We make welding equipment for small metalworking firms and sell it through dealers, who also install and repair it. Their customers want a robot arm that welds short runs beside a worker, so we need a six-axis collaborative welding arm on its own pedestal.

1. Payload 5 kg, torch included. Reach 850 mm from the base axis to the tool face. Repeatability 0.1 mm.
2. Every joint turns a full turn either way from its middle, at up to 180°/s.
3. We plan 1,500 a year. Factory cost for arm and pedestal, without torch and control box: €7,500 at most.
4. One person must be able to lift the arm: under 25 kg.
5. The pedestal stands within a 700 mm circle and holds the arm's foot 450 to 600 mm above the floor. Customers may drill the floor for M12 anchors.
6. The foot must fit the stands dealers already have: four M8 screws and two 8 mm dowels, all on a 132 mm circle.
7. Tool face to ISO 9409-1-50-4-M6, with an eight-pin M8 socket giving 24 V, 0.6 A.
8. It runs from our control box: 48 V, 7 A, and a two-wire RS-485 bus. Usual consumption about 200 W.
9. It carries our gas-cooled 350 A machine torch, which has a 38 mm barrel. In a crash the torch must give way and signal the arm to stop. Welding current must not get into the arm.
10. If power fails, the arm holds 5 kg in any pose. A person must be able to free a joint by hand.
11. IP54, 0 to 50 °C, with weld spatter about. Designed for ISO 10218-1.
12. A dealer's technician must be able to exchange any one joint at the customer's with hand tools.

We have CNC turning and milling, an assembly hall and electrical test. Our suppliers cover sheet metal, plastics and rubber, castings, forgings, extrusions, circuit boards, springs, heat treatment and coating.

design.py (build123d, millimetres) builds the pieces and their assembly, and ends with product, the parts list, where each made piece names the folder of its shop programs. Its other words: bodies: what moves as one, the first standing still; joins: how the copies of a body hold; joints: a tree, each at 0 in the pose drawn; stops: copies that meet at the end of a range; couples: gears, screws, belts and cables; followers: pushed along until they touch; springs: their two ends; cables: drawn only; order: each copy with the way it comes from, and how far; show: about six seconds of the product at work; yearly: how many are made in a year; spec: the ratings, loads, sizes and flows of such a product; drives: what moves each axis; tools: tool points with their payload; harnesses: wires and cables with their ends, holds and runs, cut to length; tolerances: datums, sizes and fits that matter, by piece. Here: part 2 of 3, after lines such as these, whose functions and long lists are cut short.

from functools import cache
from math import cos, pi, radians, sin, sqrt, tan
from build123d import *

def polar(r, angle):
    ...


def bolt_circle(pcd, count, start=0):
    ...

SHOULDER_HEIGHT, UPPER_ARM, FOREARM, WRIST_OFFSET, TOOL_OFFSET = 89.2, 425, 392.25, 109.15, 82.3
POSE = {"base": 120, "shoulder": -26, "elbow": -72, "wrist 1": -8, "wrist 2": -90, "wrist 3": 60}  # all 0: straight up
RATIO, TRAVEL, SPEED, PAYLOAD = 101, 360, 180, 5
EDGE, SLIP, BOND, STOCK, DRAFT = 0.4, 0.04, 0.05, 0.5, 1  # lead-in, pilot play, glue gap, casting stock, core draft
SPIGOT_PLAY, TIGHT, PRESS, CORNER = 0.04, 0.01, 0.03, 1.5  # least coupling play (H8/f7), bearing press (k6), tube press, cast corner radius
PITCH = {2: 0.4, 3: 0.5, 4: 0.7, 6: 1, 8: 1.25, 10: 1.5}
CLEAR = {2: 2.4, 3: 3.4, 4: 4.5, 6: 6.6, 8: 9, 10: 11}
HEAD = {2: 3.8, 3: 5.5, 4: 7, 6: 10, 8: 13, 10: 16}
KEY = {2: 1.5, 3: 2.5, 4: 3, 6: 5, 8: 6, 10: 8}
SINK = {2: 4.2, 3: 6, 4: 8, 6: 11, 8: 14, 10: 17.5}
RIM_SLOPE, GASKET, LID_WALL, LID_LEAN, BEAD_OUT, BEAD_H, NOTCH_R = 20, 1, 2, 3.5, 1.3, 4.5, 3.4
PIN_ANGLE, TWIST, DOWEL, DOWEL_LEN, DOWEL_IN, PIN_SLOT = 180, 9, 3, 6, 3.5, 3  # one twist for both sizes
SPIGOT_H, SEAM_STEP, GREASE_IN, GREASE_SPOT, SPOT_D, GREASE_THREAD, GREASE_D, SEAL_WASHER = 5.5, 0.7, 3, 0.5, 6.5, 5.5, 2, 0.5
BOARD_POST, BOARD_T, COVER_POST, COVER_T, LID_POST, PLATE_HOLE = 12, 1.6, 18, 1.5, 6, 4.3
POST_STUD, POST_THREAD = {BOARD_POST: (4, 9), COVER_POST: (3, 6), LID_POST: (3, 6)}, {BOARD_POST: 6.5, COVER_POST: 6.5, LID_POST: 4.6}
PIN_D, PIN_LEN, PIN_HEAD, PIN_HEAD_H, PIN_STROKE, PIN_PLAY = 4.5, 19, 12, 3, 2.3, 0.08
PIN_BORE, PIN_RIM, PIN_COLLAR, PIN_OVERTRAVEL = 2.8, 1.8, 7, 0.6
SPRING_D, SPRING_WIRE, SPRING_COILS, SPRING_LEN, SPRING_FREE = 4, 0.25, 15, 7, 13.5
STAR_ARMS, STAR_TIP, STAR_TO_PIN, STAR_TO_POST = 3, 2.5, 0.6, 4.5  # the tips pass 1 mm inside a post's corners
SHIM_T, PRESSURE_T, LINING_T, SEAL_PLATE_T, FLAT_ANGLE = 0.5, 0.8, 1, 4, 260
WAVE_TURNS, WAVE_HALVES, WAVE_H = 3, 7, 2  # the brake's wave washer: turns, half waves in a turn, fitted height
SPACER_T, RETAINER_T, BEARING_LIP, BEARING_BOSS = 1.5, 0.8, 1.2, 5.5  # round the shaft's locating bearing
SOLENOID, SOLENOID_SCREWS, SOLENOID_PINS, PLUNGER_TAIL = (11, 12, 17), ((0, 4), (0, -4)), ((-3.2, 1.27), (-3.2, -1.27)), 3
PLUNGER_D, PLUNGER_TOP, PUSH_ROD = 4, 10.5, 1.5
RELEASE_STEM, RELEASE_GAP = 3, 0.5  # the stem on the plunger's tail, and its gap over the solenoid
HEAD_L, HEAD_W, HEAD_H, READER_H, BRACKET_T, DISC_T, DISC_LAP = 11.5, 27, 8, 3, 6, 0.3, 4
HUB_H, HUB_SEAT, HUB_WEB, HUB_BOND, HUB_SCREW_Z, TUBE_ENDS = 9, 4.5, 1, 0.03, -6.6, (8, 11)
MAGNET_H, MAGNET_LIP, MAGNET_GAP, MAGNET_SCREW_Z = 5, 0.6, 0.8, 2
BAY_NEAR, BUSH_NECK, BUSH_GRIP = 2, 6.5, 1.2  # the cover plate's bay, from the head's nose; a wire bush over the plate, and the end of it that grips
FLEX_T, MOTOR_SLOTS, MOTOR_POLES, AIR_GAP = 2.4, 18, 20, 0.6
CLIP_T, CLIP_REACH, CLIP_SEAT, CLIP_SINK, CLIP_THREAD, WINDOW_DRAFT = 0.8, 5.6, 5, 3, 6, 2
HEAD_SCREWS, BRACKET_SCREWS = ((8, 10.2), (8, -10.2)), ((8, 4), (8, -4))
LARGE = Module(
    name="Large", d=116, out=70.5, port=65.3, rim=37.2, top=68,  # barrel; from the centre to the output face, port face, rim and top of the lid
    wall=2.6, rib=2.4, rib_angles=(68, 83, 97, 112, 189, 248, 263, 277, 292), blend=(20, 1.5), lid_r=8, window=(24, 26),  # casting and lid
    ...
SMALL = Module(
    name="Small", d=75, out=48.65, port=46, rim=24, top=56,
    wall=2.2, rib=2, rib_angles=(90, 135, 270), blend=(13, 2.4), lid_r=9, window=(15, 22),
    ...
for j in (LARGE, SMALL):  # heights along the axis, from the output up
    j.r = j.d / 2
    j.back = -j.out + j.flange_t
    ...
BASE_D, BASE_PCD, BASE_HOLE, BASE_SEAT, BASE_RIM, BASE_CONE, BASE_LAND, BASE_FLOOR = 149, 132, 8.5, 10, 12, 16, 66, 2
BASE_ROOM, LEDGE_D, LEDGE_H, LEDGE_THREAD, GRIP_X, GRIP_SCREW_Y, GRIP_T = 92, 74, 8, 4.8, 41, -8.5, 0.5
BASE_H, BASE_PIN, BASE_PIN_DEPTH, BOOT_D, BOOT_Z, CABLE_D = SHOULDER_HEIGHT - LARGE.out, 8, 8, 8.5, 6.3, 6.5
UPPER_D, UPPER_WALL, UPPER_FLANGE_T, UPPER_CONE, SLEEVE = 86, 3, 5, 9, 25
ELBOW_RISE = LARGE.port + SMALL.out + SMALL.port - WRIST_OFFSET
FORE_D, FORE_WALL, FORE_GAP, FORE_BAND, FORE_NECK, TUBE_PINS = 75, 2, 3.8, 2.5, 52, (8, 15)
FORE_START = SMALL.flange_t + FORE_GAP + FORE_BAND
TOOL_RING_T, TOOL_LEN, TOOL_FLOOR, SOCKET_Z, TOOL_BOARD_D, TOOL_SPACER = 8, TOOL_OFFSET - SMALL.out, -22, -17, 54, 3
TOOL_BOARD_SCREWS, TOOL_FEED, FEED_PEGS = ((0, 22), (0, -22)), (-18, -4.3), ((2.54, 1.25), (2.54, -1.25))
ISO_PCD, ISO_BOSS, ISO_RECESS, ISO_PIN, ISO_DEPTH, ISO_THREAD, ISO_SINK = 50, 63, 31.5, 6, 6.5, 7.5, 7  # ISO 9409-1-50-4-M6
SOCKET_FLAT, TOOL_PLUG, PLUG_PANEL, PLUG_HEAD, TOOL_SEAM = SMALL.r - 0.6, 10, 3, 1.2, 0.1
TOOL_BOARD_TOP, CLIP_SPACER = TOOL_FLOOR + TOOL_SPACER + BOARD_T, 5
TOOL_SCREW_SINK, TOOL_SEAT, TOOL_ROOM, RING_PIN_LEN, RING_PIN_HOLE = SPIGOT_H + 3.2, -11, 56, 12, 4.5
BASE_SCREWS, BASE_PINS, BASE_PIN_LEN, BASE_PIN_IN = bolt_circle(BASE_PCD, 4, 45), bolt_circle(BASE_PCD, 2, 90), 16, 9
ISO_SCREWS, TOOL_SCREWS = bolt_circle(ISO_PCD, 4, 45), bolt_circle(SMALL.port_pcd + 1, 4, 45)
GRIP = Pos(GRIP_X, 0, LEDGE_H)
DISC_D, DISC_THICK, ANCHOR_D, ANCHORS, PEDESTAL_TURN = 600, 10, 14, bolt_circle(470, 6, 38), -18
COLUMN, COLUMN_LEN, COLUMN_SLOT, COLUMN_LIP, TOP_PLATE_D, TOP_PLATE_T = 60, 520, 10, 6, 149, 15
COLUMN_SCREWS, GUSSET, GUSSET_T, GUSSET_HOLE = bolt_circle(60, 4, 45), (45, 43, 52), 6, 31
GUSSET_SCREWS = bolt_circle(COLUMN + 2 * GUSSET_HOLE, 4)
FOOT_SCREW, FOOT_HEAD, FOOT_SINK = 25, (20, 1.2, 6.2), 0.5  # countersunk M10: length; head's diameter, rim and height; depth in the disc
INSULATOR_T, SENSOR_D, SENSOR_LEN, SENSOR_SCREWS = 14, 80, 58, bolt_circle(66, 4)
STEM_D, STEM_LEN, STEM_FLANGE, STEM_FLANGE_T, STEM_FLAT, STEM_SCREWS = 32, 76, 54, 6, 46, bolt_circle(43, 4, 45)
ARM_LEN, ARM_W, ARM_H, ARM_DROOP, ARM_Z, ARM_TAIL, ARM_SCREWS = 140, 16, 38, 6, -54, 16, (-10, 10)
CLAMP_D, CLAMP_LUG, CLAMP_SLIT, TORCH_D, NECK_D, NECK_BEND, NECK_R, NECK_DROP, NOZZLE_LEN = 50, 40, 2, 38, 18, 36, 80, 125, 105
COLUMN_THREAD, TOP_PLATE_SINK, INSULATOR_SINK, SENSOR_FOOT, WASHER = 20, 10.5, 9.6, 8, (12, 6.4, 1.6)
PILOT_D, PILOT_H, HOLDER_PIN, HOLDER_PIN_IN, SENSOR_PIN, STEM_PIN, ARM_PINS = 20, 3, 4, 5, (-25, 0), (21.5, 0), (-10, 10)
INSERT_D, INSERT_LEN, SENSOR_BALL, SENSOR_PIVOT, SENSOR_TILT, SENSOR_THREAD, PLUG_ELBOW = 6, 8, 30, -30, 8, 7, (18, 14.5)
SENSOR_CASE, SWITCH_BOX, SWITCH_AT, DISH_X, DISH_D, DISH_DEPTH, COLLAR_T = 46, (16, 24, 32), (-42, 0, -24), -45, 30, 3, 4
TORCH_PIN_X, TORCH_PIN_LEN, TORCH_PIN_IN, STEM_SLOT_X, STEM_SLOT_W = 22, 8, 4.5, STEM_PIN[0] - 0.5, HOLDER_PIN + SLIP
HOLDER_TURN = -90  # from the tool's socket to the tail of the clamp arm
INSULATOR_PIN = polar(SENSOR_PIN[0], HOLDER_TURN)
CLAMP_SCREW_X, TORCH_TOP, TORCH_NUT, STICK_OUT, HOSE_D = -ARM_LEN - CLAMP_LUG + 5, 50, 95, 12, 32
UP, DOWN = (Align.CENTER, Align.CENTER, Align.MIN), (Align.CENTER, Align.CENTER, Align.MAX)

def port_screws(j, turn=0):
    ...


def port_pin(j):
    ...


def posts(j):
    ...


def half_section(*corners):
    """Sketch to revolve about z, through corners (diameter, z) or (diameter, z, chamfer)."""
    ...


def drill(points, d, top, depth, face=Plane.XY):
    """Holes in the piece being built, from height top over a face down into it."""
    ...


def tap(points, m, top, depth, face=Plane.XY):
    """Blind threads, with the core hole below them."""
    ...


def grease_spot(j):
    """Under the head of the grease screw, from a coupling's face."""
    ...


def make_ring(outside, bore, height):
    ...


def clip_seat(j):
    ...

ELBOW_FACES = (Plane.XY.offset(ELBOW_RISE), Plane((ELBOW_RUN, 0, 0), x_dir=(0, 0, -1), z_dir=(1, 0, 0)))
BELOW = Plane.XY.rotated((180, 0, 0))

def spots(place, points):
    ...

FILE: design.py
def make_tool_flange():
    j, face, recess = SMALL, -TOOL_LEN, ISO_DEPTH - TOOL_LEN
    sink, panel = TOOL_PLUG + 3.5, recess + PLUG_HEAD  # the plug's head leaves the whole recess to a tool's spigot
    with BuildPart() as flange:
        revolve(half_section((sink, recess), (ISO_RECESS, recess), (ISO_RECESS, face, 0.5), (ISO_BOSS, face, 1), (ISO_BOSS, recess), (j.d, recess, 2),
                             (j.d, -TOOL_RING_T, 0.3), (j.spigot, -TOOL_RING_T, EDGE), (j.spigot, TOOL_SEAT), (TOOL_ROOM, TOOL_SEAT), (TOOL_ROOM, TOOL_FLOOR),
                             (TOOL_PLUG + 4, TOOL_FLOOR), (TOOL_PLUG + 4, panel + PLUG_PANEL), (TOOL_PLUG, panel + PLUG_PANEL), (TOOL_PLUG, panel),
                             (sink, panel)), Axis.Z)
        tap(ISO_SCREWS, 6, TOOL_LEN, ISO_THREAD, BELOW)
        with Locations((0, 0, face)), Locations(*ISO_SCREWS):
            Cone(ISO_SINK / 2, 0, ISO_SINK / 2, align=UP, mode=Mode.SUBTRACT)
        drill([(ISO_PCD / 2, 0)], ISO_PIN, TOOL_LEN, ISO_DEPTH, BELOW)
        tap(TOOL_SCREWS, 3, TOOL_SEAT, 7)
        drill([port_pin(j)], DOWEL, TOOL_SEAT, RING_PIN_HOLE)
        tap(TOOL_BOARD_SCREWS, 3, TOOL_FLOOR, 7)
        drill([(0, SOCKET_Z)], 8, j.r, 12, Plane.YZ)
        drill([(0, SOCKET_Z)], 10, j.r, j.r - SOCKET_FLAT, Plane.YZ)
    return flange.part


def make_tool_board():
    with BuildPart() as board:
        with BuildSketch():
            Circle(TOOL_BOARD_D / 2)
            with Locations((TOOL_BOARD_D / 2, 0)):  # room behind the socket
                Rectangle(10, TOOL_BOARD_D, mode=Mode.SUBTRACT)
        extrude(amount=BOARD_T)
        drill(TOOL_BOARD_SCREWS, 3.2, BOARD_T, BOARD_T)
        drill(spots(Pos(TOOL_FEED), FEED_PEGS), 1.7, BOARD_T, BOARD_T)
    return board.part


# ---------------------------------------------------------------- pedestal and torch holder
def make_floor_disc():
    with BuildPart() as disc:
        Cylinder(DISC_D / 2, DISC_THICK, align=UP)
        drill(ANCHORS, ANCHOR_D, DISC_THICK, DISC_THICK)
        drill(GUSSET_SCREWS, 8, DISC_THICK, DISC_THICK)
        drill(COLUMN_SCREWS, CLEAR[10], DISC_THICK, DISC_THICK)
        deep = FOOT_SINK + FOOT_HEAD[2]
        with Locations(*COLUMN_SCREWS):  # countersinks, from the floor side
            Cone(5 + deep, 5, deep, align=UP, mode=Mode.SUBTRACT)
    return disc.part


def column_section():
    """Extruded profile 60 x 60, with a slot 10 in each face and four screw ports."""
    lip = COLUMN / 2 - COLUMN_LIP
    with BuildSketch() as section:
        RectangleRounded(COLUMN, COLUMN, 3)
        with PolarLocations(0, 4):
            Polygon((lip, -10), (lip, 10), (lip - 6, 10), (lip - 11, 5), (lip - 11, -5), (lip - 6, -10), align=None, mode=Mode.SUBTRACT)
        with PolarLocations(COLUMN / 2, 4):
            Rectangle(2 * COLUMN_LIP + 1, COLUMN_SLOT, mode=Mode.SUBTRACT)
        Circle(7, mode=Mode.SUBTRACT)
        with Locations(*COLUMN_SCREWS):
            Circle((10 - PITCH[10]) / 2, mode=Mode.SUBTRACT)
    return section.sketch


def make_column():
    with BuildPart() as column:
        extrude(column_section(), COLUMN_LEN)
        drill(COLUMN_SCREWS, 10, COLUMN_LEN, COLUMN_THREAD)
        drill(COLUMN_SCREWS, 10, COLUMN_THREAD, COLUMN_THREAD)
    return column.part


def make_top_plate():
    with BuildPart() as plate:
        revolve(half_section((0, 0), (TOP_PLATE_D, 0, 0.5), (TOP_PLATE_D, TOP_PLATE_T, 0.5), (0, TOP_PLATE_T)), Axis.Z)
        drill(COLUMN_SCREWS, CLEAR[10], TOP_PLATE_T, TOP_PLATE_T)
        drill(COLUMN_SCREWS, SINK[10], TOP_PLATE_T, TOP_PLATE_SINK)
        drill(BASE_SCREWS, 8, TOP_PLATE_T, TOP_PLATE_T)
        drill(BASE_PINS, BASE_PIN, TOP_PLATE_T, BASE_PIN_IN)
    return plate.part


def make_torch_insulator():
    pilot, pin_hole = PILOT_H + 0.5 - INSULATOR_T, HOLDER_PIN_IN + 0.5
    with BuildPart() as disc:
        revolve(half_section((0, pilot), (PILOT_D, pilot), (PILOT_D, -INSULATOR_T, 0.5), (SENSOR_D - 2, -INSULATOR_T, 0.5), (SENSOR_D - 2, 0, 0.5),
                             (ISO_RECESS - SLIP / 2, 0), (ISO_RECESS - SLIP / 2, PILOT_H, 0.5), (0, PILOT_H)), Axis.Z)
        drill(ISO_SCREWS, CLEAR[6], 0, INSULATOR_T)
        drill(ISO_SCREWS, WASHER[0] + 1, INSULATOR_T, INSULATOR_SINK, BELOW)
        tap(SENSOR_SCREWS, INSERT_D, INSULATOR_T, INSERT_LEN + 1.5, BELOW)
        drill([(ISO_PCD / 2, 0)], ISO_PIN, 0, ISO_DEPTH)
        drill([INSULATOR_PIN], HOLDER_PIN, pin_hole - INSULATOR_T, pin_hole)
    return disc.part


ARM_ON_STEM = Pos(0, -ARM_W / 2, ARM_Z) * Rot(0, -ARM_DROOP, 0)
STEM_HOLES, STEM_DOWELS = [polar(z, 90 + ARM_DROOP) for z in ARM_SCREWS], [polar(x, ARM_DROOP) for x in ARM_PINS]
STEM_FACE = Plane((0, 0, ARM_Z), x_dir=(1, 0, 0), z_dir=(0, -1, 0))


def stem_blank():
    with BuildPart() as blank:
        revolve(half_section((0, -STEM_LEN), (STEM_D, -STEM_LEN, 1), (STEM_D, -STEM_FLANGE_T), (STEM_FLANGE, -STEM_FLANGE_T, 0.5), (STEM_FLANGE, 0, 0.5),
                             (PILOT_D - SLIP, 0), (PILOT_D - SLIP, PILOT_H, 0.5), (0, PILOT_H)), Axis.Z)
    return blank.part


def make_torch_stem():
    with BuildPart() as stem:
        add(stem_blank())
        with Locations((0, 0, -STEM_LEN)):
            Box(STEM_FLANGE, STEM_D, STEM_FLAT, align=(Align.CENTER, Align.MAX, Align.MIN), mode=Mode.SUBTRACT)
        drill(STEM_SCREWS, CLEAR[4], 0, STEM_FLANGE_T)
        with BuildSketch():  # a slot for the dowel, which only clocks the stem on its pilot
            SlotCenterPoint((STEM_FLANGE / 2, 0), (STEM_SLOT_X, 0), STEM_SLOT_W)
        extrude(amount=-STEM_FLANGE_T, mode=Mode.SUBTRACT)
        drill(STEM_HOLES, 6, 0, STEM_D, STEM_FACE)
        drill(STEM_DOWELS, HOLDER_PIN, 0, HOLDER_PIN_IN, STEM_FACE)
    return stem.part


def clamp_arm_outline():
    with BuildSketch() as outline:
        with Locations(((ARM_TAIL - ARM_LEN - CLAMP_LUG) / 2, 0)):
            RectangleRounded(ARM_TAIL + ARM_LEN + CLAMP_LUG, ARM_W, 1)
        with Locations((-ARM_LEN, 0)):
            Circle(CLAMP_D / 2)
        fillet(outline.vertices().filter_by(lambda v: abs(v.X + ARM_LEN) < CLAMP_D / 2), 10.5)
    return outline.sketch


def make_torch_clamp_arm():
    with BuildPart() as arm:
        extrude(clamp_arm_outline(), ARM_H / 2, both=True)
        drill([(-ARM_LEN, 0)], TORCH_D, ARM_H / 2, ARM_H)
        with Locations((-ARM_LEN - CLAMP_LUG, 0)):
            Box(2 * CLAMP_LUG, CLAMP_SLIT, ARM_H, mode=Mode.SUBTRACT)
        drill([(TORCH_PIN_X - ARM_LEN, 0)], DOWEL, ARM_H / 2, TORCH_PIN_IN)
        drill([(DISH_X, 0)], DISH_D, ARM_W / 2, DISH_DEPTH, Plane.XZ)
        drill([(x, 0) for x in ARM_PINS], HOLDER_PIN, ARM_W / 2, ARM_W, Plane.XZ)
        drill([(0, z) for z in ARM_SCREWS], CLEAR[6], ARM_W / 2, ARM_W, Plane.XZ)
        drill([(CLAMP_SCREW_X, z) for z in ARM_SCREWS], 4, ARM_W / 2, ARM_W, Plane.XZ)
        drill([(CLAMP_SCREW_X, z) for z in ARM_SCREWS], CLEAR[4], ARM_W / 2, ARM_W / 2, Plane.XZ)
    return arm.part


# ---------------------------------------------------------------- bought units
def race(j, play):
    """The V of the crossed rollers' track, from the output side up."""
    mid, d = j.seat - (j.ring_len + FLEX_T) / 2, j.race + play
    return (d, mid - 1.6), (d + 2.4, mid), (d, mid + 1.6)


def make_gear_outer_ring(j):
    low, high = j.seat - j.ring_len, j.seat - FLEX_T
    with BuildPart() as ring:
        revolve(half_section((j.race, high), (j.gear_d, high), (j.gear_d, low, 0.3), (j.race, low), *race(j, 0)), Axis.Z)
        drill(bolt_circle(j.gear_pcd, j.gear_screws, j.gear_start), CLEAR[j.m], j.seat, j.ring_len)
    return ring.part


def make_flexspline(j):
    cup, low, brim = j.teeth_d, j.seat - FLEX_T, j.stator - 2
    with BuildPart() as hat:
        revolve(half_section((cup - 1, j.cam), (cup, j.cam), (cup, j.seat - 1.5, 0.8), (j.race, j.seat - 1.5), (j.race, low), (j.gear_d, low),
                             (j.gear_d, j.seat, 0.3),
                             (brim, j.seat), (brim, j.seat - 1), (cup - 1, j.seat - 1, 1.1)), Axis.Z)
        drill(bolt_circle(j.gear_pcd, j.gear_screws, j.gear_start), CLEAR[j.m], j.seat, FLEX_T)
    return hat.part


def make_circular_spline(j):
    """With the inner ring of the crossed roller bearing."""
    low, high, teeth = j.seat - j.ring_len, j.seat - FLEX_T - 0.4, j.cam + j.cam_t
    with BuildPart() as spline:
        revolve(half_section((j.hub, j.back, EDGE), (j.spline_d, j.back, EDGE), (j.spline_d, low), (j.race - 0.06, low), *race(j, -0.06),
                             (j.race - 0.06, high),
                             (j.teeth_d + 4, high), (j.teeth_d + 4, teeth), (j.teeth_d + 0.1, teeth), (j.teeth_d + 0.1, j.cam), (j.hub, j.cam)), Axis.Z)
        drill(j.flange_screws, j.m, -j.back, 2.5 * j.m, BELOW)
    return spline.part


def make_wave_generator(j):
    """The cam with its flexible bearing."""
    with BuildPart() as cam:
        d, top = j.teeth_d - 1.1, j.cam + j.cam_t
        revolve(half_section((j.shaft_seat, j.cam), (d - 4, j.cam), (d - 4, j.cam + 1), (d - 1.5, j.cam + 1), (d - 1.5, j.cam), (d, j.cam), (d, top),
                             (d - 1.5, top), (d - 1.5, top - 1), (d - 4, top - 1), (d - 4, top), (j.shaft_seat, top, 0.5)), Axis.Z)
        drill(bolt_circle(j.cam_pcd, 4), CLEAR[j.cam_m], top, j.cam_t)
        drill(bolt_circle(j.cam_pcd, 4), SINK[j.cam_m], -j.cam, j.cam_m + 0.2, BELOW)
    return cam.part


def make_stator(j):
    with BuildPart() as stack:
        with BuildSketch():
            Circle(j.stator / 2)
            Circle(j.gap_d / 2, mode=Mode.SUBTRACT)
            with PolarLocations(j.gap_d / 2, MOTOR_SLOTS, 10):
                Rectangle(2.4, 1.2, mode=Mode.SUBTRACT)
        extrude(amount=j.stack)
    return stack.part


def make_windings(j):
    """The coils' heads at one end of the stack."""
    with BuildPart() as coils:
        revolve(half_section((j.gap_d + 2.6, 0), (j.stator - 5, 0), (j.stator - 5, j.coil, 1), (j.gap_d + 2.6, j.coil, 1)), Axis.Z)
        with Locations((0, 0, j.coil)), PolarLocations(j.gap_d / 2, MOTOR_SLOTS, 10):
            Box(j.stator - j.gap_d, 0.8, 1.5 * j.coil, mode=Mode.SUBTRACT)
    return coils.part


def make_rotor(j):
    with BuildPart() as rotor:
        with BuildSketch():
            Circle(j.gap_d / 2 - AIR_GAP)
            Circle((j.shaft_seat + BOND) / 2, mode=Mode.SUBTRACT)
            with PolarLocations(j.gap_d / 2 - AIR_GAP, MOTOR_POLES):
                Rectangle(4, 0.5, mode=Mode.SUBTRACT)
        extrude(amount=j.stack + 2)
    return rotor.part


def make_bearing_ring(bearing, inner):
    _, bore, d, width = bearing
    parting = bore + 0.32 * (d - bore)
    seat, track = (bore, parting) if inner else (d, parting + 0.1)
    with BuildPart() as ring:
        balls = [(track + out, width / 2 + up) for out, up in ((0, -1), (1.6, 0), (0, 1))]
        revolve(half_section((seat, 0, 0.3), (track, 0), *balls, (track, width), (seat, width, 0.3)), Axis.Z)
    return ring.part


def make_shaft_seal(j):
    bore, d, width = j.seal
    with BuildPart() as seal:
        revolve(half_section((bore, 0), (bore + 1.6, 0), (bore + 2.4, width - 1), (d - 1.6, width - 1), (d - 1.6, 0), (d, 0), (d, width, 0.3),
                             (bore + 1, width), (bore, 1)), Axis.Z)
    return seal.part


def make_o_ring(bore, cord):
    """For a groove in what goes into this bore."""
    with BuildPart() as ring:
        Torus((bore - cord) / 2, cord / 2)
    return ring.part


def wavy_strip(bore, outside, sheet, heights, closed):
    """Flat wire about z, through heights (angle, z)."""
    rims = [Edge.make_spline([(*polar(d / 2, a), z) for a, z in heights], periodic=closed) for d in (bore, outside)]
    with BuildPart() as strip:
        extrude(Face.make_surface_from_curves(*rims), sheet, dir=(0, 0, 1))
    return strip.part


def make_bearing_wave_spring(j):
    """Three waves, at their fitted height."""
    (sheet, height), outside = j.preload[:2], j.bearing_d - 0.4
    return wavy_strip(outside - 2 * j.preload_wall, outside, sheet, [(a, (height - sheet) * cos(radians(1.5 * a)) ** 2) for a in range(0, 360, 10)], True)


def make_wave_washer(j):
    """Its turns lie crest to crest, at their fitted height."""
    sheet, halves = j.brake_wave[0], WAVE_TURNS * WAVE_HALVES
    lead = (WAVE_H + 0.02) / WAVE_TURNS
    peaks = [k // WAVE_HALVES * lead + k % 2 * (lead - 0.02 - sheet) for k in range(halves)]
    heights = [(360 * (k + n / 6) / WAVE_HALVES, a + (b - a) * sin(radians(15 * n)) ** 2)
               for k, (a, b) in enumerate(zip(peaks, peaks[1:])) for n in range(6)]
    return wavy_strip(j.shaft + 0.6, j.shim_d - 0.4, sheet, heights, False)


def make_circlip(j):
    with BuildPart() as clip:
        with BuildSketch():
            with Locations((-0.5, 0)):
                Circle(j.shaft / 2 + 1.8)
            with Locations((j.shaft / 2 + 1, 2.4), (j.shaft / 2 + 1, -2.4)):
                Circle(1.8)
                Circle(0.7, mode=Mode.SUBTRACT)
            Circle(j.clip[0] / 2, mode=Mode.SUBTRACT)
            Rectangle(j.shaft, 1.4, align=(Align.MIN, Align.CENTER), mode=Mode.SUBTRACT)
        extrude(amount=j.clip[1])
    return clip.part


def make_solenoid():
    with BuildPart() as solenoid:
        Box(*SOLENOID, align=UP)
        with Locations((0, 0, 4)):  # the coil, in its open frame
            Box(SOLENOID[0], SOLENOID[1] - 2, SOLENOID[2] - 5, align=UP, mode=Mode.SUBTRACT)
            Cylinder(SOLENOID[1] / 2 - 1.1, SOLENOID[2] - 5, align=UP)
        drill([(0, 0)], PLUNGER_D + 0.1, PLUNGER_TOP + PIN_STROKE, PLUNGER_TOP - 1 + PIN_STROKE)
        drill([(0, 0)], 2.1, SOLENOID[2], SOLENOID[2])
        drill(SOLENOID_SCREWS, 2, 3.5, 3.5)
        with Locations(*SOLENOID_PINS):
            Cylinder(0.4, BOARD_T + 1, align=DOWN)
    return solenoid.part


def make_plunger():
    """Its tail carries the release stem, on which a finger frees the brake."""
    tip, tail = PIN_HEAD_H - BOARD_POST - BOARD_T, SOLENOID[2] + PLUNGER_TAIL
    with BuildPart() as plunger:
        revolve(half_section((0, tip), (PUSH_ROD, tip), (PUSH_ROD, 1), (PLUNGER_D, 1), (PLUNGER_D, PLUNGER_TOP), (2, PLUNGER_TOP), (2, tail, 0.3),
                             (0, tail)), Axis.Z)
    return plunger.part


def make_code_disc(j):
    with BuildPart() as disc:
        add(make_ring(j.disc_d, j.tube_bearing[2] + SLIP, DISC_T))
        drill(bolt_circle(j.hub_pcd, 4, 45), CLEAR[2], DISC_T, DISC_T)
    return disc.part


def make_optical_head():
    with BuildPart() as head:
        extrude(head_outline(0), HEAD_H)
        with Locations((0, 0, (HEAD_H + DISC_T) / 2)):  # slot for the disc
            Box(2 * DISC_LAP + 1.2, HEAD_W, 1.8, mode=Mode.SUBTRACT)
        drill(HEAD_SCREWS, CLEAR[3], HEAD_H, HEAD_H)
    return head.part


def make_magnetic_ring(j):
    """The lip of its hub stops on the cable tube's end, so that it stands clear of the tube's bearing and takes no thrust."""
    lip = MAGNET_H - MAGNET_LIP
    with BuildPart() as ring:
        revolve(half_section((j.tube_seat, 0, 0.3), (j.magnet_d, 0), (j.magnet_d, MAGNET_H), (j.tube[1], MAGNET_H, 0.3), (j.tube[1], lip),
                             (j.tube_seat, lip)), Axis.Z)
        drill([(0, MAGNET_SCREW_Z)], 2, j.magnet_d / 2, 5, Plane.YZ)
    return ring.part


def make_magnetic_reader(j):
    """Lies on the optical head, with its nose 0.5 off the ring."""
    with BuildPart() as reader:
        extrude(head_outline((j.disc_d - j.magnet_d) / 2 - DISC_LAP - 0.5), READER_H)
        drill(HEAD_SCREWS, CLEAR[3], READER_H, READER_H)
    return reader.part


def head_outline(nose):
    with BuildSketch() as outline:
        Polygon((-nose, -6), (5, -HEAD_W / 2), (HEAD_L, -HEAD_W / 2), (HEAD_L, HEAD_W / 2), (5, HEAD_W / 2), (-nose, 6), align=None)
    return outline.sketch


def make_wire_bush(j):
    """Only the end of its neck grips, so the wires twist over all the length below it."""
    top, neck, loose = COVER_T + BUSH_NECK, j.bundle + 4.4, j.bundle + 2.2
    with BuildPart() as bush:
        revolve(half_section((loose, -0.8), (j.bush_d + 1.4, -0.8), (j.bush_d + 1.4, 0), (j.bush_d, 0), (j.bush_d, COVER_T), (j.bush_d + 3, COVER_T),
                             (j.bush_d + 3, COVER_T + 1.2, 0.5), (neck, COVER_T + 1.2), (neck, top, 0.5), (j.bundle, top, 0.3), (j.bundle, top - BUSH_GRIP),
                             (loose, top - BUSH_GRIP - 0.6)), Axis.Z)
        Box(j.d, 0.1, j.d, align=(Align.MIN, Align.CENTER, Align.CENTER), mode=Mode.SUBTRACT)  # slit
    return bush.part


def make_edge_bush(j):
    """Lines the mouth of the output flange, where the wires turn and bend."""
    d = j.tube[1]
    with BuildPart() as bush:
        revolve(half_section((d - 1.2, -j.mouth, 0.7), (d + 3, -j.mouth, 0.3), (d + 3, 0), (d, 0), (d, 5, 0.3), (d - 1.2, 5)), Axis.Z)
        Box(j.d, 0.3, j.d, align=(Align.MAX, Align.CENTER, Align.CENTER), mode=Mode.SUBTRACT)  # slit
    return bush.part


def make_wire_clip(m, bore):
    with BuildPart() as clip:
        with BuildSketch():
            Circle(m)
            Rectangle(4, CLIP_REACH - bore / 2 - 0.1, align=(Align.CENTER, Align.MAX))
            Circle(m / 2 + 0.1, mode=Mode.SUBTRACT)
        extrude(amount=CLIP_T)
        with BuildSketch(Plane.YZ), Locations((-CLIP_REACH, 0)):
            Circle(bore / 2 + CLIP_T)
            Circle(bore / 2, mode=Mode.SUBTRACT)
            Rectangle(bore, 0.8, align=(Align.MAX, Align.CENTER), mode=Mode.SUBTRACT)
        extrude(amount=2, both=True)
    return clip.part


def make_cable_boot():
    ribs = [corner for z in (-8.5, -4.5) for corner in ((BOOT_D, z), (BOOT_D + 0.5, z + 2), (BOOT_D, z + 2))]
    with BuildPart() as boot:
        revolve(half_section((CABLE_D, -10), (BOOT_D, -10), *ribs, (BOOT_D, 0), (BOOT_D + 2, 0), (BOOT_D + 2, 4), (BOOT_D, 22), (CABLE_D, 22)), Axis.Z)
    return boot.part


def make_cable_grip():
    """Closes on the jacket, over the screen that is folded back on it."""
    with BuildPart() as grip:
        with BuildSketch(), Locations((0, GRIP_SCREW_Y / 2)):
            SlotCenterToCenter(-GRIP_SCREW_Y, 6, rotation=90)
            Rectangle(6, -2 * GRIP_SCREW_Y, align=(Align.CENTER, Align.MIN), mode=Mode.SUBTRACT)
            Rectangle(6, 2, align=(Align.CENTER, Align.MIN))
        extrude(amount=2 * GRIP_T)
        with Locations(Plane.YZ * Pos(0, BOOT_Z - LEDGE_H)):
            Cylinder(CABLE_D / 2 + GRIP_T, 6)
            Cylinder(CABLE_D / 2, 6, mode=Mode.SUBTRACT)
        drill([(0, GRIP_SCREW_Y)], CLEAR[3], 2 * GRIP_T, 2 * GRIP_T)
    return grip.part


def make_tool_socket():
    """M8 x 1, eight pins, to IEC 61076-2-104."""
    with BuildPart() as socket:
        revolve(half_section((0, -8), (8, -8), (8, 0), (9.5, 0), (9.5, 1.5), (8, 1.5), (8, 10, 0.4), (6, 10), (6, 4), (0, 4)), Axis.Z)
        with Locations((0, 0, 4)), Locations((0, 0), *bolt_circle(3.8, 7)):
            Cylinder(0.3, 5, align=UP)
    return socket.part


def make_sensor_plug():
    """Angled M8 plug, to IEC 61076-2-104."""
    with BuildPart() as plug:
        revolve(half_section((0, 10), (8, 10), (8, 3), (10, 3, EDGE), (10, 11), (9, 11), (9, PLUG_ELBOW[1] + 4.5, 1), (0, PLUG_ELBOW[1] + 4.5)), Axis.Z)
        with Locations(Plane.XZ * Pos(0, PLUG_ELBOW[1])):
            Cylinder(3, PLUG_ELBOW[0], align=DOWN)
    return plug.part


def make_tool_plug():
    shank, behind = TOOL_PLUG - 0.1, PLUG_PANEL + 0.1
    with BuildPart() as plug:
        revolve(half_section((0, -0.6), (6, -0.6), (7, -PLUG_HEAD), (TOOL_PLUG + 3, -PLUG_HEAD, 0.4), (TOOL_PLUG + 3, 0), (shank, 0), (shank, behind),
                             (TOOL_PLUG + 0.7, behind + 0.2), (shank - 0.6, 5.5), (shank - 1.6, 5.5), (shank - 1.6, 0.4), (0, 0.4)), Axis.Z)
    return plug.part


def make_gusset():
    out, wide, high = GUSSET
    with BuildPart() as gusset:
        with BuildSketch(Plane.XZ):
            Polygon((0, 0), (out, 0), (out, GUSSET_T + 2), (GUSSET_T + 2, high), (0, high), align=None)
        extrude(amount=wide / 2, both=True)
        with Locations((GUSSET_T, 0, GUSSET_T)):
            Box(out, wide - 8, high, align=(Align.MIN, Align.CENTER, Align.MIN), mode=Mode.SUBTRACT)
        drill([(GUSSET_HOLE, 0)], CLEAR[8], GUSSET_T, GUSSET_T)
        drill([(0, GUSSET_HOLE)], CLEAR[8], GUSSET_T, GUSSET_T, Plane.YZ)
    return gusset.part


def make_slot_nut():
    with BuildPart() as nut:
        Box(20, 19, 5.5, align=DOWN)
        Box(20, COLUMN_SLOT - 0.4, 5, align=UP)
        Hole(4)
    return nut.part


def make_collision_sensor():
    """The case, with the box of its switch; its spring holds the plate on its seat until the torch strikes something."""
    with BuildPart() as sensor:
        with Locations(SWITCH_AT):
            Box(*SWITCH_BOX)
        fillet(sensor.edges(), 2)
        revolve(half_section((0, PILOT_H), (PILOT_D - SLIP, PILOT_H, 0.5), (PILOT_D - SLIP, 0), (SENSOR_D, 0, 2), (SENSOR_D, -SENSOR_CASE, 3),
                             (26, -SENSOR_CASE), (20, SENSOR_PIVOT), (0, SENSOR_PIVOT)), Axis.Z)
        with Locations((0, 0, SENSOR_PIVOT)):
            Sphere((SENSOR_BALL + SLIP) / 2, mode=Mode.SUBTRACT)
        drill(SENSOR_SCREWS, CLEAR[4], 0, SENSOR_FOOT)
        drill(SENSOR_SCREWS, SINK[4], -SENSOR_FOOT, SENSOR_CASE)
        drill([SENSOR_PIN], HOLDER_PIN, 0, HOLDER_PIN_IN)
    return sensor.part


def make_sensor_plate():
    pilot = PILOT_H + 0.5 - SENSOR_LEN
    with BuildPart() as plate:
        revolve(half_section((0, SENSOR_PIVOT), (18, SENSOR_PIVOT), (18, -SENSOR_CASE - 1.5), (STEM_FLANGE, -SENSOR_CASE - 4.5), (STEM_FLANGE, -SENSOR_LEN),
                             (PILOT_D, -SENSOR_LEN, 0.5), (PILOT_D, pilot), (0, pilot)), Axis.Z)
        with Locations((0, 0, SENSOR_PIVOT)):
            Sphere(SENSOR_BALL / 2)
        drill(STEM_SCREWS, 4, SENSOR_LEN, SENSOR_THREAD, BELOW)
        drill([STEM_PIN], HOLDER_PIN, SENSOR_LEN, HOLDER_PIN_IN, BELOW)
    return plate.part


NOZZLE = Pos(NECK_R, 0, -NECK_DROP) * Rot(0, -NECK_BEND, 0) * Pos(-NECK_R, 0, 0)


def make_torch_body():
    """Its collar stops on the clamp, and the notch in it takes the clamp's pin."""
    with BuildPart() as body:
        revolve(half_section((0, TORCH_TOP), (TORCH_D, TORCH_TOP, 1), (TORCH_D, ARM_H / 2 + COLLAR_T), (CLAMP_D, ARM_H / 2 + COLLAR_T, 0.5),
                             (CLAMP_D, ARM_H / 2), (TORCH_D, ARM_H / 2), (TORCH_D, -65, 3), (26, -65), (26, -TORCH_NUT, 2), (0, -TORCH_NUT)), Axis.Z)
        with Locations((TORCH_PIN_X + 2, 0, ARM_H / 2)):
            Box(8, DOWEL + SLIP / 2, COLLAR_T, align=UP, mode=Mode.SUBTRACT)
    return body.part


def make_torch_neck():  # neck and nozzle screw on by the torch's own threads
    with BuildPart() as neck:
        with BuildLine(Plane.XZ):
            drop = Line((0, -TORCH_NUT), (0, -NECK_DROP))
            JernArc(drop @ 1, drop % 1, NECK_R, NECK_BEND)
        with BuildSketch(Plane.XY.offset(-TORCH_NUT)):
            Circle(NECK_D / 2)
        sweep()
    return neck.part


def make_torch_nozzle():
    """Gas nozzle, contact tip and the end of the wire."""
    with BuildPart() as nozzle:
        revolve(half_section((0, 0), (NECK_D, 0), (NECK_D, -30), (25, -30, 1), (25, 25 - NOZZLE_LEN), (18, -NOZZLE_LEN), (15, -NOZZLE_LEN),
                             (20, 25 - NOZZLE_LEN),
                             (8, 25 - NOZZLE_LEN), (5, 1 - NOZZLE_LEN), (1.2, 1 - NOZZLE_LEN), (1.2, -NOZZLE_LEN - STICK_OUT),
                             (0, -NOZZLE_LEN - STICK_OUT)), Axis.Z)
    return nozzle.part


def make_cap_screw(m, length):
    with BuildPart() as screw:
        revolve(half_section((0, -length), (m, -length, 0.12 * m), (m, 0), (HEAD[m], 0), (HEAD[m], m, 0.1 * m), (0, m)), Axis.Z)
        with BuildSketch(Plane.XY.offset(m)):
            RegularPolygon(KEY[m] / 2, 6, major_radius=False)
        extrude(amount=-0.55 * m, mode=Mode.SUBTRACT)
    return screw.part


def make_torx_screw(washer=0):
    """M3 x 6 with a T10 socket, to ISO 14579."""
    with BuildPart() as screw:
        revolve(half_section((0, washer - 6), (3, washer - 6, EDGE), (3, washer), (HEAD[3], washer), (HEAD[3], washer + 3), (0, washer + 3)), Axis.Z)
        fillet(screw.edges().sort_by(Axis.Z)[-1], 0.6)
        with BuildSketch(Plane.XY.offset(washer + 3)):
            Circle(1.4)
            with PolarLocations(1.6, 6):
                Circle(0.58, mode=Mode.SUBTRACT)
        extrude(amount=-1.3, mode=Mode.SUBTRACT)
        if washer:
            Cylinder(3, washer, align=UP)
    return screw.part


def make_column_screw():
    """Countersunk M10 x 25, to ISO 10642."""
    head, rim, cone = FOOT_HEAD
    with BuildPart() as screw:
        revolve(half_section((0, -FOOT_SCREW), (10, -FOOT_SCREW, 1.2), (10, -cone), (head, -rim), (head, 0), (0, 0)), Axis.Z)
        with BuildSketch():
            RegularPolygon(3, 6, major_radius=False)
        extrude(amount=-3.5, mode=Mode.SUBTRACT)
    return screw.part


def make_coupling_screw(j, length):
    with BuildPart() as screw:
        Cylinder(j.m / 2, length - j.washer_t, align=DOWN)
        Cylinder(j.m, j.washer_t, align=UP)
        with BuildSketch(Plane.XY.offset(j.washer_t)):
            RegularPolygon(HEAD[j.m] / 2, 6, major_radius=False)
        extrude(amount=2 if j.m == 3 else 2.8)
    return screw.part


def make_set_screw(m, length):
    with BuildPart() as screw:
        revolve(half_section((0, -length), (m, -length, m / 6), (m, 0), (0, 0)), Axis.Z)
        with BuildSketch():
            RegularPolygon(0.75 if m == 3 else 0.45, 6, major_radius=False)
        extrude(amount=-length / 2, mode=Mode.SUBTRACT)
    return screw.part


def make_post(height):
    m, stud = POST_STUD[height]
    with BuildPart() as post:
        with BuildSketch():
            RegularPolygon(m / 2 + 1, 6, major_radius=False, rotation=30)
        extrude(amount=height)
        Cylinder(m / 2, stud, align=DOWN)
        drill([(0, 0)], 3, height, POST_THREAD[height])
    return post.part

def make_dowel(d, length):
    with BuildPart() as pin:
        revolve(half_section((0, 0), (d, 0, 0.1 * d), (d, length, 0.1 * d), (0, length)), Axis.Z)
    return pin.part


# ---------------------------------------------------------------- where the links stand
def lift(z):
    return Pos(0, 0, z)


def turn(angle):
    return Rot(0, 0, angle)


FLIP, RADIAL = Rot(180, 0, 0), Rot(0, 90, 0)
AXES, MODULES = list(POSE), [LARGE] * 3 + [SMALL] * 3
LINKS = ["pedestal", "shoulder link", "upper arm", "forearm", "wrist 1 link", "wrist 2 link", "tool"]
ONTO_PORT = lift(-SMALL.out) * SMALL.port_face.location.inverse()

FLOOR = turn(PEDESTAL_TURN)
BASE = FLOOR * lift(DISC_THICK + COLUMN_LEN + TOP_PLATE_T)
OUTPUT, HOUSING = [BASE * lift(SHOULDER_HEIGHT)], []  # each module's frame, on its output side and on its housing
HOUSING.append(OUTPUT[0] * turn(POSE["base"] - PEDESTAL_TURN))
OUTPUT.append(HOUSING[0] * LARGE.port_face.location * lift(LARGE.out))
HOUSING.append(OUTPUT[1] * turn(POSE["shoulder"]))
HOUSING.append(HOUSING[1] * Pos(UPPER_ARM, 0, 0) * turn(180))
OUTPUT.append(HOUSING[2] * turn(180 + POSE["elbow"]))
ELBOW = OUTPUT[2] * lift(-LARGE.out - ELBOW_RISE)
HOUSING.append(ELBOW * Pos(FOREARM, 0, 0) * Rot(0, 180, 0))
OUTPUT.append(HOUSING[3] * turn(POSE["wrist 1"]))
HOUSING.append(OUTPUT[3] * ONTO_PORT)
OUTPUT.append(HOUSING[4] * turn(POSE["wrist 2"]))
HOUSING.append(OUTPUT[4] * ONTO_PORT)
OUTPUT.append(HOUSING[5] * turn(POSE["wrist 3"]))
PORT = [h * j.port_face.location for h, j in zip(HOUSING, MODULES)]
ELBOW_PORT = [ELBOW * face.location for face in ELBOW_FACES]
TOOL = OUTPUT[5] * lift(-SMALL.out)
TOOL_FACE = TOOL * lift(-TOOL_LEN)
TOOL_CLIP = TOOL * Pos(*TOOL_BOARD_SCREWS[0], TOOL_BOARD_TOP + CLIP_SPACER)
SOCKET = TOOL * Pos(SOCKET_FLAT, 0, SOCKET_Z) * RADIAL
BOOT = BASE * Pos(BASE_D / 2, 0, BOOT_Z) * RADIAL
SENSOR = TOOL_FACE * lift(-INSULATOR_T) * turn(HOLDER_TURN)
STEM = SENSOR * lift(-SENSOR_LEN)
ARM = STEM * ARM_ON_STEM
TORCH = ARM * Pos(-ARM_LEN, 0, 0)


def point(frame, x=0, y=0, z=0):
    return [round(v, 4) for v in (frame * Pos(x, y, z)).position]


def way(frame, x=0, y=0, z=0):
    return [round(v, 7) for v in (frame * Pos(x, y, z)).position - frame.position]


# ---------------------------------------------------------------- copies, joins and the order of assembly
PLACES, BODIES = {}, {link: [] for link in LINKS}
JOINS, JOINTS, STOPS, COUPLES, FOLLOWERS, SPRINGS, DRIVES, ORDER = [], [], [], [], [], [], [], []


def place(piece, body, frame, points=((0, 0),)):
    """Copies of a piece on a body, at points in a frame; gives their names."""
    names = []
    for p in points:
        PLACES.setdefault(piece, []).append(frame * (p if isinstance(p, Location) else Pos(*p)))
        names.append(f"{piece}-{len(PLACES[piece])}")
    BODIES.setdefault(body, []).extend(names)
    return names


def from_below(points):
    return [Pos(*p) * FLIP for p in points]


def put(names, source=None, travel=40):
    return {"put": names, "from": source, "travel": travel} if source else {"put": names}


def aside(name, *steps):
    """A sub-assembly that is built on the bench."""
    ORDER.append({"group": name, "steps": list(steps)})
    return ["@" + name]


def join(names, other, how):
    JOINS.extend([name, other[0], how] for name in names)


def preset(j, body, face, host, piece="Alignment pin", length=DOWEL_LEN, screw=None):
    """The alignment pin and the ten screws of a coupling, set in its tapped side."""
    pin = place(piece, body, face * lift(DOWEL_LEN - DOWEL_IN - SPIGOT_H - length), [port_pin(j)])
    join(pin, host, "press")
    # the screws stand a turn or two higher until the twist, and a thin spanner then draws them down
    return put(pin, way(face, z=1)), put(place(screw or f"{j.name} coupling screw", body, face * lift(j.flange_t), port_screws(j)), way(face, z=1))


def couple(names, face, side):
    """Heads through the keyholes, then the twist; side is 1 where the keyholes come to the screws."""
    return put(names, way(face, z=side), 30) | {"turn": {"at": point(face), "axis": way(face, z=1), "angle": -side * TWIST}}


def lock(j, body, face, piece="Grease screw"):
    """The screw that goes through the wall into the spigot, once their holes are in line."""
    return put(place(piece, body, face * grease_spot(j)), way(face, x=1))


def joint_module(k):
    """One joint, built on the bench from the motor outward. The base and shoulder housings turn on their own outputs."""
    j, axis, h, o = MODULES[k], AXES[k], HOUSING[k], OUTPUT[k]
    case, out = (LINKS[k + 1], LINKS[k]) if k < 2 else (LINKS[k], LINKS[k + 1])
    rotor, star, catch, release = (f"{axis} {name}" for name in ("rotor", "brake wheel", "brake pin", "brake plunger"))
    up, down = way(h, z=1), way(h, z=-1)
    on_posts = [turn(a) * Pos(j.post_r, 0) for a in j.post_angles]

    def own(piece, body, z=0, frame=h):
        return place(f"{j.name} {piece}", body, frame * lift(z))

    # input shaft with its rotor, seal plate and gear; the rotor is led into the stator on a mandrel through the shaft
    keyed = h * turn(FLAT_ANGLE)
    ring, hat, spline = own("gear outer ring", case), own("flexspline", case), own("circular spline", out, frame=o)
    cam, shaft, magnets = own("wave generator", rotor, frame=keyed), own("input shaft", rotor, frame=keyed), own("motor rotor", rotor, j.stack_z - 1)
    seal_plate, seal = own("seal plate", case), own("shaft seal", case, j.seat + 0.1)
    cam_screws = place(f"{j.name} cam screw with thread lock", rotor, keyed * lift(j.cam + j.cam_m + 0.2), from_below(bolt_circle(j.cam_pcd, 4)))
    front = own("bearing outer ring", out, j.front_bearing) + own("bearing inner ring", rotor, j.front_bearing)
    rear = own("bearing outer ring", case, j.rear_bearing) + own("bearing inner ring", rotor, j.rear_bearing)
    spindle = aside(f"{axis} shaft", put(shaft), put(magnets, up, 80))
    sealed = aside(f"{axis} seal", put(seal_plate), put(seal, down), put(own("seal plate O-ring", case, j.cord_z[1]), up))

    # bearing plate: its bearing takes the gear's thrust both ways, 120 N in a large joint and 40 N in a small one
    plate = own("bearing plate", case)
    located = aside(f"{axis} bearing plate", put(plate), put(rear, up), put(own("bearing retainer", case, j.spacer_z), up),
                    put(place("M2 screw with thread lock", case, h * lift(j.spacer_z + RETAINER_T), j.retainer_screws), up))

    # output flange: the front bearing floats in it on a wave spring; a dial gauge sets the shaft within 0.02 of the gear's axis before the screws are tight
    flange, o_ring, tube = own("output flange", out, frame=o), own("O-ring", out, j.cord_z[0]), own("cable tube", out, j.tube_z[0])
    flanged = aside(f"{axis} flange", put(flange), put(o_ring, up), put(tube, up), put(own("bearing wave spring", out, j.preload_z), up, 130),
                    put(own("coupling gasket", out, -j.out), down))

    # board, with solenoid and encoder bracket
    brake, push, head = h * j.brake_at, h * j.solenoid_at * lift(j.board_top), h * j.head_at
    board, bracket = own("drive board", case, j.board_z), place("Encoder bracket", case, head * lift(j.board_top))
    solenoid, plunger = place("Brake solenoid", case, push), place("Solenoid plunger", release, push)
    stem = place("Release stem", release, push * lift(SOLENOID[2] + RELEASE_GAP))
    board_screws = place("M2 screw with thread lock", case, h * lift(j.board_z),
                         from_below(spots(j.solenoid_at, SOLENOID_SCREWS) + spots(j.head_at, BRACKET_SCREWS)))
    boarded = aside(f"{axis} board", put(board), put(solenoid + plunger, up), put(stem, up), put(bracket, up), put(board_screws, down))

    # encoder hub with the cable tube's bearing, and the output's ring over it
    hub_at = keyed * lift(j.disc_z)
    hub, disc = own("encoder hub", rotor, frame=hub_at), own("encoder disc", rotor, frame=hub_at)
    steady = own("tube bearing outer ring", rotor, j.shaft_end + HUB_WEB) + own("tube bearing inner ring", out, j.shaft_end + HUB_WEB)
    hubbed = aside(f"{axis} encoder hub", put(hub), put(steady, up), put(disc, up),
                   put(place("M2 screw with thread lock", rotor, hub_at * lift(DISC_T), bolt_circle(j.hub_pcd, 4, 45)), up))
    set_screw = place("Set screw with thread lock", rotor, hub_at * Pos(j.flat + 4, 0, HUB_SCREW_Z) * RADIAL)
    magnet_ring = own("output encoder ring", out, j.magnet_z, keyed)
    ring_screw = place("M2 set screw with thread lock", out, keyed * Pos((j.tube_seat - TIGHT) / 2 + 2, 0, j.magnet_z + MAGNET_SCREW_Z) * RADIAL)

    # brake: the wave washer presses the star wheel between two friction washers, with 180 N in a large joint and 50 N in a small one;
    # the slip torque is measured before the board goes on, and the shim is chosen, from 0.2 to 0.8, to bring it within 10%
    spring, pin = place("Brake spring", case, brake * lift(j.plate_top - PIN_LEN - SPRING_LEN)), place("Brake pin", catch, brake * lift(j.plate_top))
    wheel = own("brake star wheel", star, j.star_z, h * turn(j.brake_angle + 180 / STAR_ARMS))
    clips, plates, linings = ([own(piece, rotor, z, frame) for z in heights] for piece, heights, frame in (
        ("circlip", j.clip_z, h), ("brake pressure plate", j.pressure_z, keyed), ("friction washer", j.lining_z, h)))
    stack = [own("bearing spacer", rotor, j.spacer_z), clips[0], plates[0], linings[0], wheel, linings[1], plates[1],
             own("brake wave washer", rotor, j.wave_z), own("brake shim", rotor, j.shim_z), clips[1]]

    housing, stator = own("housing", case), own("motor stator", case, j.stack_z)
    coils = own("motor windings", case, j.stack_z + j.stack) + own("motor windings", case, frame=h * lift(j.stack_z) * FLIP)
    sliding, flat, mouth = own("sliding ring", out, j.back), own("flat ring", out, j.back - SEAM_STEP), own("edge bush", out, -j.out - SPIGOT_H, o)
    clip = [put(place(piece, case, h * clip_seat(j) * lift(z)), way(h, x=1)) for piece, z in ((f"{j.name} wire clip", 0), ("M2 screw with thread lock", CLIP_T))]
    gear_screws = place(f"Screw M{j.m}x{j.gear_screw_len}", case, h * lift(j.seat - j.ring_len),
                        from_below(bolt_circle(j.gear_pcd, j.gear_screws, j.gear_start)))
    flange_screws = place(f"{j.name} flange screw with thread lock", out, o * lift(j.flange_screw_seat), from_below(j.flange_screws))
    # the two seam rings wait on the housing until the coupling is tight
    module = aside(
        f"{axis} joint", put(housing), put(stator + coils, down, 90),
        put(located, up, 70), put(place("Board post", case, h * lift(j.plate_top), on_posts), up, 60),
        put(spindle, down, 130), put(sealed, down, 60), put(ring + hat + spline + cam, down, 60), put(gear_screws, down),
        put(cam_screws, down), put(front, down), put(sliding, down), put(flat, down), put(flanged, down, 130), put(flange_screws, down),
        put(spring, up, 70), put(pin, up, 60),
        *[put(piece, up, 50) for piece in stack], put(boarded, up, 60), put(place("Cover post", case, h * lift(j.board_top), on_posts), up),
        put(hubbed, up), put(set_screw, way(keyed, x=1), 60), put(magnet_ring, up), put(ring_screw, way(keyed, x=1), 60),
        put(place("Motor encoder head", case, head * lift(j.board_top + BRACKET_T)), way(head, x=1)),
        put(own("output encoder reader", case, j.reader_z, head), up), put(place("Screw M3x16", case, head * lift(j.reader_z + READER_H), HEAD_SCREWS), up),
        *clip, put(own("cover plate", case, j.cover_z), up), put(place("Lid post", case, h * lift(j.cover_z + COVER_T), on_posts), up), put(mouth, down),
        *(preset(j, case, PORT[k], housing) if case != "upper arm" else ()))

    for names, other in ((stator, housing), (magnets, shaft)):
        join(names, other, "glue")
    join(steady[:1], hub, "glue")  # retaining compound: the warm aluminium hub outgrows any press fit that so thin a bearing takes
    for names, other in ((seal, seal_plate), (front[1:] + rear[1:], shaft), (tube + mouth, flange)):
        join(names, other, "press")
    join(sliding, flat, "press")  # the flat ring is stretched over the sliding ring, and both may creep round
    join(solenoid, board, "solder")
    join(stem, plunger, "glue")
    JOINTS.extend([
        {"name": axis, "type": "hinge", "on": LINKS[k], "moves": LINKS[k + 1], "at": point(h, z=j.seat - j.ring_len / 2), "axis": up,
         "range": [-TRAVEL - POSE[axis], TRAVEL - POSE[axis]]},  # the module's own, centred on the upright pose; programs keep the links apart
        {"name": rotor, "type": "hinge", "on": case, "moves": rotor, "at": point(h), "axis": up},
        {"name": star, "type": "hinge", "on": rotor, "moves": star, "at": point(h, z=j.star_z), "axis": up,
         "holds_by": linings[1] + wheel},  # slips when the pin catches it
        {"name": catch, "type": "slide", "on": case, "moves": catch, "at": point(brake, z=j.plate_top), "axis": up, "range": [-PIN_OVERTRAVEL, PIN_STROKE]},
        {"name": release, "type": "slide", "on": case, "moves": release, "at": point(push), "axis": up, "range": [0, PIN_STROKE],
         "holds_by": solenoid + plunger}])  # by its current, so only while the arm has power
    FOLLOWERS.append({"joint": catch, "between": pin + plunger, "toward": 1})
    STOPS.append({"joint": catch, "at": -PIN_OVERTRAVEL, "between": pin + plate})
    STOPS.extend({"joint": release, "at": end, "between": plunger + solenoid} for end in (0, PIN_STROKE))
    SPRINGS.append({"copy": spring[0], "from": [case, point(brake, z=j.plate_top - PIN_LEN - SPRING_LEN)],
                    "to": [catch, point(brake, z=j.plate_top - PIN_LEN)]})
    COUPLES.append({"follows": rotor, "drive": axis, "ratio": -RATIO if k < 2 else RATIO, "between": cam + (hat if k < 2 else spline), "unit": True})
    DRIVES.append({"joint": axis, "by": stator + magnets, "rated": j.rated, "peak": j.peak, "speed": SPEED, "brake": True})
    return module


def pedestal():
    body, up = LINKS[0], [0, 0, 1]
    ORDER.extend([put(place("Floor disc", body, FLOOR)), put(place("Column", body, FLOOR * lift(DISC_THICK)), up),
                  put(place("Column screw", body, FLOOR * lift(FOOT_SINK), from_below(COLUMN_SCREWS)), [0, 0, -1])])
    for side in range(4):
        foot = FLOOR * turn(90 * side) * Pos(COLUMN / 2, 0, DISC_THICK)
        ORDER.extend([put(place("Slot nut", body, foot * Pos(-COLUMN_LIP, 0, GUSSET_HOLE) * RADIAL), up, COLUMN_LEN),
                      put(place("Gusset", body, foot), way(foot, 1, 0, 1)),
                      put(place("Screw M8x20", body, foot * Pos(GUSSET_T, 0, GUSSET_HOLE) * RADIAL), way(foot, x=1), 60),
                      put(place("Screw M8x14", body, foot * Pos(GUSSET_HOLE, 0, GUSSET_T)), up, 60)])
    base, boot, top = place("Base plate", body, BASE), place("Cable boot", body, BOOT), place("Top plate", body, BASE * lift(-TOP_PLATE_T))
    dowels = place("Base dowel", body, BASE * lift(-BASE_PIN_IN), BASE_PINS)
    join(boot, base, "press")
    join(dowels, top, "press")
    ORDER.extend([put(top, up), put(place("Screw M10x20", body, BASE * lift(-TOP_PLATE_SINK), COLUMN_SCREWS), up), put(dowels, up),
                  put(base, up), put(place("Screw M8x25", body, BASE * lift(BASE_SEAT), BASE_SCREWS), up), put(boot, way(BOOT, z=1)),
                  put(place("Cable grip", body, BASE * GRIP), up), put(place("Screw M3x5", body, BASE * GRIP * Pos(0, GRIP_SCREW_Y, 2 * GRIP_T)), up),
                  *preset(LARGE, body, BASE * lift(BASE_H), base)])


def upper_tube():
    tube, steps = place("Upper tube", "upper arm", PORT[1] * lift(UPPER_CONE) * turn(180)), []
    for port in PORT[1:3]:
        flange = place("Upper tube flange", "upper arm", port)
        pins = place("Tube pin", "upper arm", port * turn(90), [Pos(UPPER_D / 2 - 6.3, 0, UPPER_CONE + z) * RADIAL for z in TUBE_PINS])
        join(flange, tube, "glue")
        join(pins, flange, "press")
        steps += [put(flange, way(port, z=-1)), put(pins, way(port, y=1)), put(place("Large coupling gasket", "upper arm", port), way(port, z=-1))]
    return aside("upper tube", put(tube), *steps)


def upper_screws(port):
    screws = place("Screw M4x16", "upper arm", port * lift(UPPER_FLANGE_T), port_screws(LARGE))
    return [{"put": [screw], "path": [way(port, z=25), way(port, *p)]} for screw, p in zip(screws, port_screws(LARGE))]


def counterpart():
    bend = place("Elbow counterpart", "forearm", ELBOW)
    return aside("elbow counterpart", put(bend), *preset(LARGE, "forearm", ELBOW_PORT[0], bend),
                 *preset(SMALL, "forearm", ELBOW_PORT[1], bend, screw="Elbow coupling screw with thread lock"))


def forearm_tube():
    tube, steps = place("Forearm tube", "forearm", ELBOW_PORT[1] * lift(FORE_START)), []
    for port in (ELBOW_PORT[1], PORT[3]):
        flange, flat = place("Forearm flange", "forearm", port), place("Small flat ring", "forearm", port * lift(SMALL.flange_t - SEAM_STEP))
        pins = place("Tube pin", "forearm", port, [Pos(FORE_D / 2 - 6.3, 0, FORE_START + z) * RADIAL for z in TUBE_PINS])
        join(flange, tube, "glue")
        join(pins + flat, flange, "press")  # the flat ring is stretched on, and rolled aside for the spanner
        steps += [put(flange, way(port, z=-1)), put(pins, way(port, x=1)), put(flat, way(port, z=-1)),
                  put(place("Small coupling gasket", "forearm", port), way(port, z=-1))]
    return aside("forearm tube", put(tube), *steps)


def tool_flange():
    """The seam between flange and ring is filled with sealant as the two are screwed together."""
    body, up = "tool", way(TOOL, z=1)
    flange, ring = place("Tool flange", body, TOOL), place("Tool ring", body, TOOL)
    plug = place("Tool plug", body, TOOL_FACE * lift(ISO_DEPTH + PLUG_HEAD))
    join(plug, flange, "snap")
    return aside("tool flange", put(flange), put(plug, way(TOOL, z=-1)), put(place("Tool socket", body, SOCKET), way(TOOL, x=1)),
                 put(place("Board spacer", body, TOOL * lift(TOOL_FLOOR), TOOL_BOARD_SCREWS), up),
                 put(place("Tool board", body, TOOL * lift(TOOL_FLOOR + TOOL_SPACER)), up),
                 put(place("Screw M3x10", body, TOOL * lift(TOOL_BOARD_TOP), TOOL_BOARD_SCREWS[1:]), up),
                 put(place("Clip spacer", body, TOOL_CLIP * lift(-CLIP_SPACER)), up), put(place("Tool wire clip", body, TOOL_CLIP), up),
                 put(place("Screw M3x16", body, TOOL_CLIP * lift(CLIP_T)), up),
                 put(ring, up), put(place("Screw M3x8", body, TOOL * lift(-TOOL_SCREW_SINK), TOOL_SCREWS), up),
                 *preset(SMALL, body, TOOL, ring, "Tool ring pin", RING_PIN_LEN))


def close_lid(k):
    j, h, body, up = MODULES[k], HOUSING[k], LINKS[k + (k < 2)], way(HOUSING[k], z=1)
    lid, gasket = place(f"{j.name} lid", body, h), place(f"{j.name} lid gasket", body, h * j.rim_face.location * Pos(GASKET * tan(radians(RIM_SLOPE)), 0))
    lined = aside(f"{AXES[k]} lid", put(lid), put(gasket, way(h, z=-1)))
    plug = place("Release plug", body, h * j.solenoid_at * lift(j.release_z))
    ORDER.extend([put(place(f"{j.name} wire bush", body, h * lift(j.cover_z)), up), put(lined, up, 60),
                  put(place("Lid screw", body, h * lift(j.lid_seat + LID_WALL), posts(j)), up), put(plug, up)])
    join(plug, lid, "press")
    join(gasket, lid, "glue")


def torch_mount():
    """Insulator and collision sensor, each centred by a pilot and clocked by a dowel."""
    body, up, down = "tool", way(TOOL, z=1), way(TOOL, z=-1)
    dowel = place("Tool dowel", body, TOOL_FACE * Pos(ISO_PCD / 2, 0, ISO_DEPTH - 12))
    case, plate = place("Collision sensor", body, SENSOR), place("Collision sensor plate", "torch", SENSOR)
    pins = [place("Holder dowel", on, frame * lift(-HOLDER_PIN_IN), [at]) for on, frame, at in ((body, SENSOR, SENSOR_PIN), ("torch", STEM, STEM_PIN))]
    for names, other in ((dowel, ["Tool flange-1"]), (pins[0], case), (pins[1], plate)):
        join(names, other, "press")  # m6 in H7 is a light fit; the next piece shuts it in
    insulator = aside("insulator", put(place("Torch insulator", body, TOOL_FACE)), put(place("Thread insert", body, SENSOR, SENSOR_SCREWS), down))
    sensor = aside("collision sensor", put(case + plate), put(pins[0], up), put(pins[1], down))
    ORDER.extend([put(dowel, down), put(insulator, down),
                  put(place("Washer", body, SENSOR * lift(INSULATOR_SINK), from_below(ISO_SCREWS)), down),
                  put(place("Screw M6x12", body, SENSOR * lift(INSULATOR_SINK - WASHER[2]), from_below(ISO_SCREWS)), down), put(sensor, down),
                  put(place("Screw M4x16", body, SENSOR * lift(-SENSOR_FOOT), from_below(SENSOR_SCREWS)), down, 80),
                  put(place("Sensor plug", body, SOCKET), way(SOCKET, z=1))])
    JOINTS.append({"name": "collision", "type": "ball", "on": body, "moves": "torch", "at": point(SENSOR, z=SENSOR_PIVOT), "axis": up,
                   "range": {"tilt": [-SENSOR_TILT, SENSOR_TILT], "lean": [-SENSOR_TILT, SENSOR_TILT], "turn": [-SENSOR_TILT, SENSOR_TILT]},
                   "holds_by": case + plate})


def torch():
    body, down, front = "torch", way(STEM, z=-1), way(STEM, y=-1)
    stem, arm, handle = place("Torch stem", body, STEM), place("Torch clamp arm", body, ARM), place("Torch body", body, TORCH)
    dowels = place("Holder dowel", body, ARM, [Pos(x, ARM_W / 2 + HOLDER_PIN_IN, 0) * Rot(90, 0, 0) for x in ARM_PINS])
    pin = place("Torch pin", body, TORCH * Pos(TORCH_PIN_X, 0, ARM_H / 2 - TORCH_PIN_IN))
    join(dowels, stem, "press")
    join(pin, arm, "press")
    join(handle, arm, "clamp")
    across = [[Pos(x, -ARM_W / 2, z) * Rot(90, 0, 0) for z in ARM_SCREWS] for x in (0, CLAMP_SCREW_X)]
    ORDER.extend([put(stem, down), put(place("Screw M4x12", body, STEM * lift(-STEM_FLANGE_T), from_below(STEM_SCREWS)), down, 90),
                  put(dowels, front), put(arm, front), put(place("Screw M6x30", body, ARM, across[0]), front),
                  put(pin, way(TORCH, z=1)), put(handle, way(TORCH, z=1), 130), put(place("Screw M4x16", body, ARM, across[1]), front),
                  put(place("Torch neck", body, TORCH), way(TORCH, z=-1)), put(place("Torch nozzle", body, TORCH * NOZZLE), way(TORCH * NOZZLE, z=-1))])


pedestal()
UNITS = [joint_module(k) for k in range(6)]
FLANGE = [o * lift(-j.out) for o, j in zip(OUTPUT, MODULES)]
